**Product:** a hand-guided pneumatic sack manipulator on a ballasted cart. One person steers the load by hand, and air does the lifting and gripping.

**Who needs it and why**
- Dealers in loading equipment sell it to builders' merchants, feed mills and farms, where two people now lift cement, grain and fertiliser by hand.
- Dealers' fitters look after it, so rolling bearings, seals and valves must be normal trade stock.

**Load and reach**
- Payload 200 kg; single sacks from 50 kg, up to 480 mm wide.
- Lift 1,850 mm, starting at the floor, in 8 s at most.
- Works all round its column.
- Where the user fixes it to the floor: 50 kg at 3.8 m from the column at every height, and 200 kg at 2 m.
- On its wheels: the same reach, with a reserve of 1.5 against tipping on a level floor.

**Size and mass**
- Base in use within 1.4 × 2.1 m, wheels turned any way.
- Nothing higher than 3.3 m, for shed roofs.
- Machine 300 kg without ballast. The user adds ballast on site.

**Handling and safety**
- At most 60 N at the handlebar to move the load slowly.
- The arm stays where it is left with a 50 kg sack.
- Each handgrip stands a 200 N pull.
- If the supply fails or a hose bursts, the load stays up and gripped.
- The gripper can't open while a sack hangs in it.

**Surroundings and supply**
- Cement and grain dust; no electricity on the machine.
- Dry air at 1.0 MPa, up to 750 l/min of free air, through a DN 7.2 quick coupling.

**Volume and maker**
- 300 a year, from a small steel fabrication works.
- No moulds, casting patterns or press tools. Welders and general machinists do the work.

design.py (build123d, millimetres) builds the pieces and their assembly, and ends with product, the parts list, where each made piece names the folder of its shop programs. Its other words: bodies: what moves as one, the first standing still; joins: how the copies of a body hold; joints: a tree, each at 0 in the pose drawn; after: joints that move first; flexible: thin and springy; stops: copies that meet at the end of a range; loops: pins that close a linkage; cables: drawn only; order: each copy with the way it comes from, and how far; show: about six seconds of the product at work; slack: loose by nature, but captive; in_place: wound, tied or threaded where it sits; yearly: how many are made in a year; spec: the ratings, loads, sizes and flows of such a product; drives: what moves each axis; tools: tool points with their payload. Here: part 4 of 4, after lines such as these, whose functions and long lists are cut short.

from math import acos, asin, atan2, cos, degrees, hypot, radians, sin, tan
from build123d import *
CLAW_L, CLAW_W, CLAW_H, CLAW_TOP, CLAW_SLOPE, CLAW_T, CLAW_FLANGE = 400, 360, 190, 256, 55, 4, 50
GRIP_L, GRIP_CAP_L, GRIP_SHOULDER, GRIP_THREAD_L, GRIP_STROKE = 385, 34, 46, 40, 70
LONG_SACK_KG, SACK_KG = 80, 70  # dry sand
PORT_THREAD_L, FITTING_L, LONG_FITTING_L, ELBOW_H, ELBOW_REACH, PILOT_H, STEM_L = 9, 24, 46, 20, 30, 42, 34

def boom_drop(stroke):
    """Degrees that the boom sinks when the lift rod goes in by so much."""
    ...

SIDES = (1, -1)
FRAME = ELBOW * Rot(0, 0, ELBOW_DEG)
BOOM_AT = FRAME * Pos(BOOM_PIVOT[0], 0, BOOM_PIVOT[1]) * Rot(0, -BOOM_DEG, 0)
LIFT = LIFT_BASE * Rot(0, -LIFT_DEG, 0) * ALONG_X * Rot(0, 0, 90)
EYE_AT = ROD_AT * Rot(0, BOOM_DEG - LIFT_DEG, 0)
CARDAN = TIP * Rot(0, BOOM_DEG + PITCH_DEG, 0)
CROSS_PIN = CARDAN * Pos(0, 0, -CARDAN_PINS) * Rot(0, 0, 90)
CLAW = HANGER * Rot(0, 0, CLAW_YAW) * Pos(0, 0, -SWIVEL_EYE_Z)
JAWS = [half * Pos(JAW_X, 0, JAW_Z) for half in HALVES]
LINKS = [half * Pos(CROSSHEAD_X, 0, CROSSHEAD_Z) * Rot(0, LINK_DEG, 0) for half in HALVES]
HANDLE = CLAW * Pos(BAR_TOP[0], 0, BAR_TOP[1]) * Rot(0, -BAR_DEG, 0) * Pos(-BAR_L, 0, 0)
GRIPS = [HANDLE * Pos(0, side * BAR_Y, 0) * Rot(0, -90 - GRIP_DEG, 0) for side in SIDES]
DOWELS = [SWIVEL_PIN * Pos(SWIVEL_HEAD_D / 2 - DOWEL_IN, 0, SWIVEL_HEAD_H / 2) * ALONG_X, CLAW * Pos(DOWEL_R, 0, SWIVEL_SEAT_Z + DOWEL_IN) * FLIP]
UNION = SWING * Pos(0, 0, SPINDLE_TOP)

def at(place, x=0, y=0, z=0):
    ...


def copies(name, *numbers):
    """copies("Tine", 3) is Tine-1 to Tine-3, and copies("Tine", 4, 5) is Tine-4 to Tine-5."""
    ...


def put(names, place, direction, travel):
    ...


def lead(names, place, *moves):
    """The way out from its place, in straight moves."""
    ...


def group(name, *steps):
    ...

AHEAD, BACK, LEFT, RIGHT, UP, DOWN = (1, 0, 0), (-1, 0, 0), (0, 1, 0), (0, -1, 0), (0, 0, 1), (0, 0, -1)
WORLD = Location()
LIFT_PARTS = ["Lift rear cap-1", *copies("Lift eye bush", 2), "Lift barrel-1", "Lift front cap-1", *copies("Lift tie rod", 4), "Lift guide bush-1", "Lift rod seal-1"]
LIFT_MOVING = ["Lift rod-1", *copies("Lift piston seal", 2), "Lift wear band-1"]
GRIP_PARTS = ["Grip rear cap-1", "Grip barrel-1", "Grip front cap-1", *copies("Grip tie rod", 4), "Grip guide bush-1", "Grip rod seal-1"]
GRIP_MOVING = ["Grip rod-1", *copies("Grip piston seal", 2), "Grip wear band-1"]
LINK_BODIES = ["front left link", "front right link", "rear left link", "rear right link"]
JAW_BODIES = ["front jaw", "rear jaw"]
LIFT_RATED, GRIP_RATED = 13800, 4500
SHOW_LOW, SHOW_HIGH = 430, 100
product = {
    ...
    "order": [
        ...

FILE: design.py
        put("@stay", WORLD, DOWN, 130), put("Elbow washer-1", WORLD, DOWN, 55), *[put(nut, WORLD, DOWN, 50) for nut in copies("Elbow nut", 2)],
        put("Stay bolt-1", FRAME, RIGHT, 115), put("Washer M16-5", FRAME, LEFT, 35), put("Lock nut M16-5", FRAME, LEFT, 35),

        group("boom", ["Boom-1"], put("Boom sleeve-1", FRAME, LEFT, 60), put("Rod lug-1", FRAME, LEFT, 20), put("Rod lug-2", FRAME, RIGHT, 20), put(copies("Hanger lug", 2), BOOM_AT, DOWN, 20),
              put("Pivot bush-1", FRAME, LEFT, 25), put("Pivot bush-2", FRAME, RIGHT, 25), put("Boom plug-1", BOOM_AT, AHEAD, 20)),
        put("@boom", FRAME, AHEAD, 90), put("Pivot pin-1", FRAME, RIGHT, 115), put("Washer M20-1", FRAME, LEFT, 35), put("Lock nut M20-1", FRAME, LEFT, 35),
        group("rod eye", ["Rod eye-1"], put("Pivot bush-3", FRAME, LEFT, 25), put("Pivot bush-4", FRAME, RIGHT, 25)),
        group("lift cylinder", [*LIFT_PARTS, *LIFT_MOVING], put("Rod nut-1", LIFT, UP, 50), put("@rod eye", LIFT, UP, 35), put(["Burst valve-1", "Cylinder vent-1"], FRAME, LEFT, 15)),
        put("@lift cylinder", EYE_AT, DOWN, 130), put(["Pivot pin-2", "Rod pin-1"], FRAME, RIGHT, 115), put(copies("Washer M20", 2, 3), FRAME, LEFT, 35),
        put(copies("Lock nut M20", 2, 3), FRAME, LEFT, 35),

        *[group(body, [f"Jaw shaft-{k}"], put(f"Tine-{3 * k - 1}", jaw, LEFT, 190),
                put([f"Crank-{2 * k - 1}", f"Tine-{3 * k - 2}"], jaw, LEFT, 170), put([f"Crank-{2 * k}", f"Tine-{3 * k}"], jaw, RIGHT, 170),
                put(copies("Tine bar", 2 * k - 1, 2 * k), jaw, LEFT, 350), put(f"Outer tine-{2 * k - 1}", jaw, LEFT, 20), put(f"Outer tine-{2 * k}", jaw, RIGHT, 20),
                *[put([f"Bearing block-{n}", f"Bearing insert-{n}"], jaw, (0, side, 0), 45) for n, side in zip((2 * k - 1, 2 * k), SIDES)],
                put(copies("Set screw", 2 * k - 1, 2 * k), jaw, AHEAD, 10)) for k, (body, jaw) in enumerate(zip(JAW_BODIES, JAWS), 1)],
        *[group(body, [f"Link-{k + 1}"], put(copies("Link bush", 2 * k + 1, 2 * k + 2), LINKS[k // 2], (0, -SIDES[k % 2], 0), 10)) for k, body in enumerate(LINK_BODIES)],
        group("swivel pin", ["Swivel pin-1"], put("Stop dowel-1", DOWELS[0], UP, 20)),
        group("swivel", ["Swivel block-1"], put("Swivel bush-1", CLAW, UP, 20), put("Stop dowel-2", CLAW, DOWN, 35), put(["Thrust race-1", "Thrust washer-1"], CLAW, DOWN, 35),
              put("@swivel pin", CLAW, DOWN, 80)),
        group("interlock", ["Interlock valve-1"], put(["Push fitting-4", *copies("Y fitting", 2)], CLAW, BACK, 15), put("Silencer-2", CLAW, UP, 15)),
        group("handlebar", ["Cross bar-1"], put(copies("Valve plate", 2), HANDLE, UP, 20),
              *[put(f"{name}-{k}", HANDLE, (0, side * way_in, 0), 20) for k, side in enumerate(SIDES, 1) for name, way_in in (("Handle bar", 1), ("Handle plate", -1))],
              put(copies("Grip tube", 2), GRIPS[0], UP, 20), put(copies("Handgrip", 2), GRIPS[0], UP, 125),
              put(["Grip valve-1", "Grip lever-1"], HANDLE, LEFT, 20), put(["Lift valve-1", "Lift lever-1"], HANDLE, RIGHT, 20),
              *[put(copies(name, k, k + 1), HANDLE, side, 35) for name in ("Lock washer M4", "Valve screw") for k, side in ((1, LEFT), (3, RIGHT))],
              put([*copies("Check valve", 2), *copies("Push fitting", 2, 3), "Raising throttle-1"], HANDLE, AHEAD, 15), put(["Silencer-1", "Lowering throttle-1"], HANDLE, UP, 15)),
        group("stop", ["Stop screw-1"], put("Stop nut-1", CLAW, UP, 45)),
        group("claw", ["Hood-1"], put("Bridge-1", CLAW, DOWN, 100), put("Left side plate-1", CLAW, LEFT, 60), put("Right side plate-1", CLAW, RIGHT, 60), put("Stop bar-1", CLAW, AHEAD, 230),
              put("Valve plate-3", CLAW, UP, 20), put("@interlock", CLAW, LEFT, 20), *[put(copies(name, 5, 6), CLAW, LEFT, 35) for name in ("Lock washer M4", "Valve screw")],
              put([*GRIP_PARTS, *GRIP_MOVING], CLAW, UP, 95), put(copies("Lock washer M10", 17, 20), CLAW, DOWN, 15), put(copies("Cylinder screw", 4), CLAW, DOWN, 35),
              put(["Lock valve-1", "Throttle-1"], CLAW, BACK, 15),
              put("@handlebar", CLAW, BACK, 140), put(copies("Handle bolt", 2), CLAW, LEFT, 25), put(copies("Handle bolt", 3, 4), CLAW, RIGHT, 25),
              lead(copies("Lock nut M8", 2), CLAW, (0, -70, 0), (0, 0, -200)), lead(copies("Lock nut M8", 3, 4), CLAW, (0, 70, 0), (0, 0, -200)),
              put("Crosshead nut-1", CLAW, DOWN, 45), put("Crosshead-1", CLAW, DOWN, 75), put("Crosshead nut-2", CLAW, DOWN, 30),
              *[put(f"@{body}", jaw, AHEAD, 160) for body, jaw in zip(JAW_BODIES, JAWS)],
              *[lead(copies("Block bolt", 2 * k + 1, 2 * k + 2), JAWS[k // 2], (0, 0, 38), (0, -40 * SIDES[k % 2], 0), (0, 0, -400)) for k in range(4)],
              put(copies("Lock nut M10", 8), CLAW, DOWN, 25),
              *[lead(f"@{body}", LINKS[k // 2], (0, 3 * SIDES[k % 2], 2.5), (480, 0, 0)) for k, body in enumerate(LINK_BODIES)],
              *[lead(f"Link pin-{2 * k - 1}", jaw, (0, -85, 0), (0, 0, -300)) for k, jaw in enumerate(JAWS, 1)],
              *[lead(f"Link pin-{2 * k}", jaw, (0, -85, 0), (-70, 0, 0), (0, 0, -220)) for k, jaw in enumerate(JAWS, 1)],
              *[put(copies("Clip", 2 * k - 1, 2 * k), jaw, AHEAD, 18) for k, jaw in enumerate(JAWS, 1)],
              put("@stop", CLAW, DOWN, 35), put("@swivel", CLAW, UP, 20), put(copies("Lock washer M10", 21, 24), CLAW, UP, 20), put(copies("Swivel screw", 4), CLAW, UP, 50),
              put("Hanger link-1", CARDAN, UP, 35), put("Cross screw-1", CROSS_PIN, RIGHT, 50), put("Lock nut M10-10", CROSS_PIN, LEFT, 25)),
        put("@claw", WORLD, DOWN, 60), put("Hanger screw-1", FRAME, RIGHT, 60), put("Lock nut M10-9", FRAME, LEFT, 25), put("Y piece-1", CLAW, UP, 30),
        {"put": [*copies("Beam band", 3), "Tie band-1", *copies("Boom band", 2), *copies("Twin band", 3), "Left band-1", "Right band-1"], "in_place": "tied"},
    ],
    "show": [
        {"move": {"swing": 0, "elbow": 0, "swivel": 0, "lift": -SHOW_LOW, "hanger pitch": boom_drop(SHOW_LOW), "hanger roll": 0, "lift lever": -15}, "seconds": 1.2},
        {"move": {"grip": GRIP_STROKE, "grip lever": 15, "lift lever": 0}, "seconds": 0.5},
        {"move": {"swing": 0, "elbow": 0, "lift": -SHOW_HIGH, "hanger pitch": boom_drop(SHOW_HIGH), "lift lever": 15}, "seconds": 1},
        {"move": {"swing": 70, "union": -70, "elbow": 20, "swivel": -60, "lift lever": 0}, "seconds": 1.1},
        {"move": {"swing": 70, "elbow": 0, "lift": -SHOW_LOW, "hanger pitch": boom_drop(SHOW_LOW), "lift lever": -15}, "seconds": 0.9},
        {"move": {"grip": 0, "grip lever": -15, "lift lever": 0}, "seconds": 0.5},
        {"move": {"swing": 0, "union": 0, "elbow": 0, "swivel": 0, "lift": 0, "hanger pitch": 0, "grip lever": 0}, "seconds": 1.3},
    ],
    "spec": {
        "grams": 1000 * (300 + LONG_SACK_KG + 6 * SACK_KG),
        "loads": [{"on": "Stop bar-1", "newtons": 2000, "way": [0, 0, -1], "at": at(CLAW, z=CLAW_T)}, {"in": "Rotary union-1", "bar": 10}],
        # The lift raises the load, with 550 N of claw and boom, by 1,960 mm in 55 degrees: this is their mean moment.
        "work": [{"drive": "lift", "by": "fluid", "out": "boom", "travel": 50, "newtons": (2000 + 550) * 1960 / radians(55), "rated": LIFT_RATED},
                 {"drive": "grip", "by": "fluid", "out": "front jaw", "travel": 46, "newtons": 50000, "rated": GRIP_RATED}],
        "flows": [{"of": "air", "bar": 10, "in": at(UNION, z=18 - STEM_L), "out": at(UNION, ELBOW_REACH - 18, 0, ELBOW_H), "bore": 6}],
    },
}
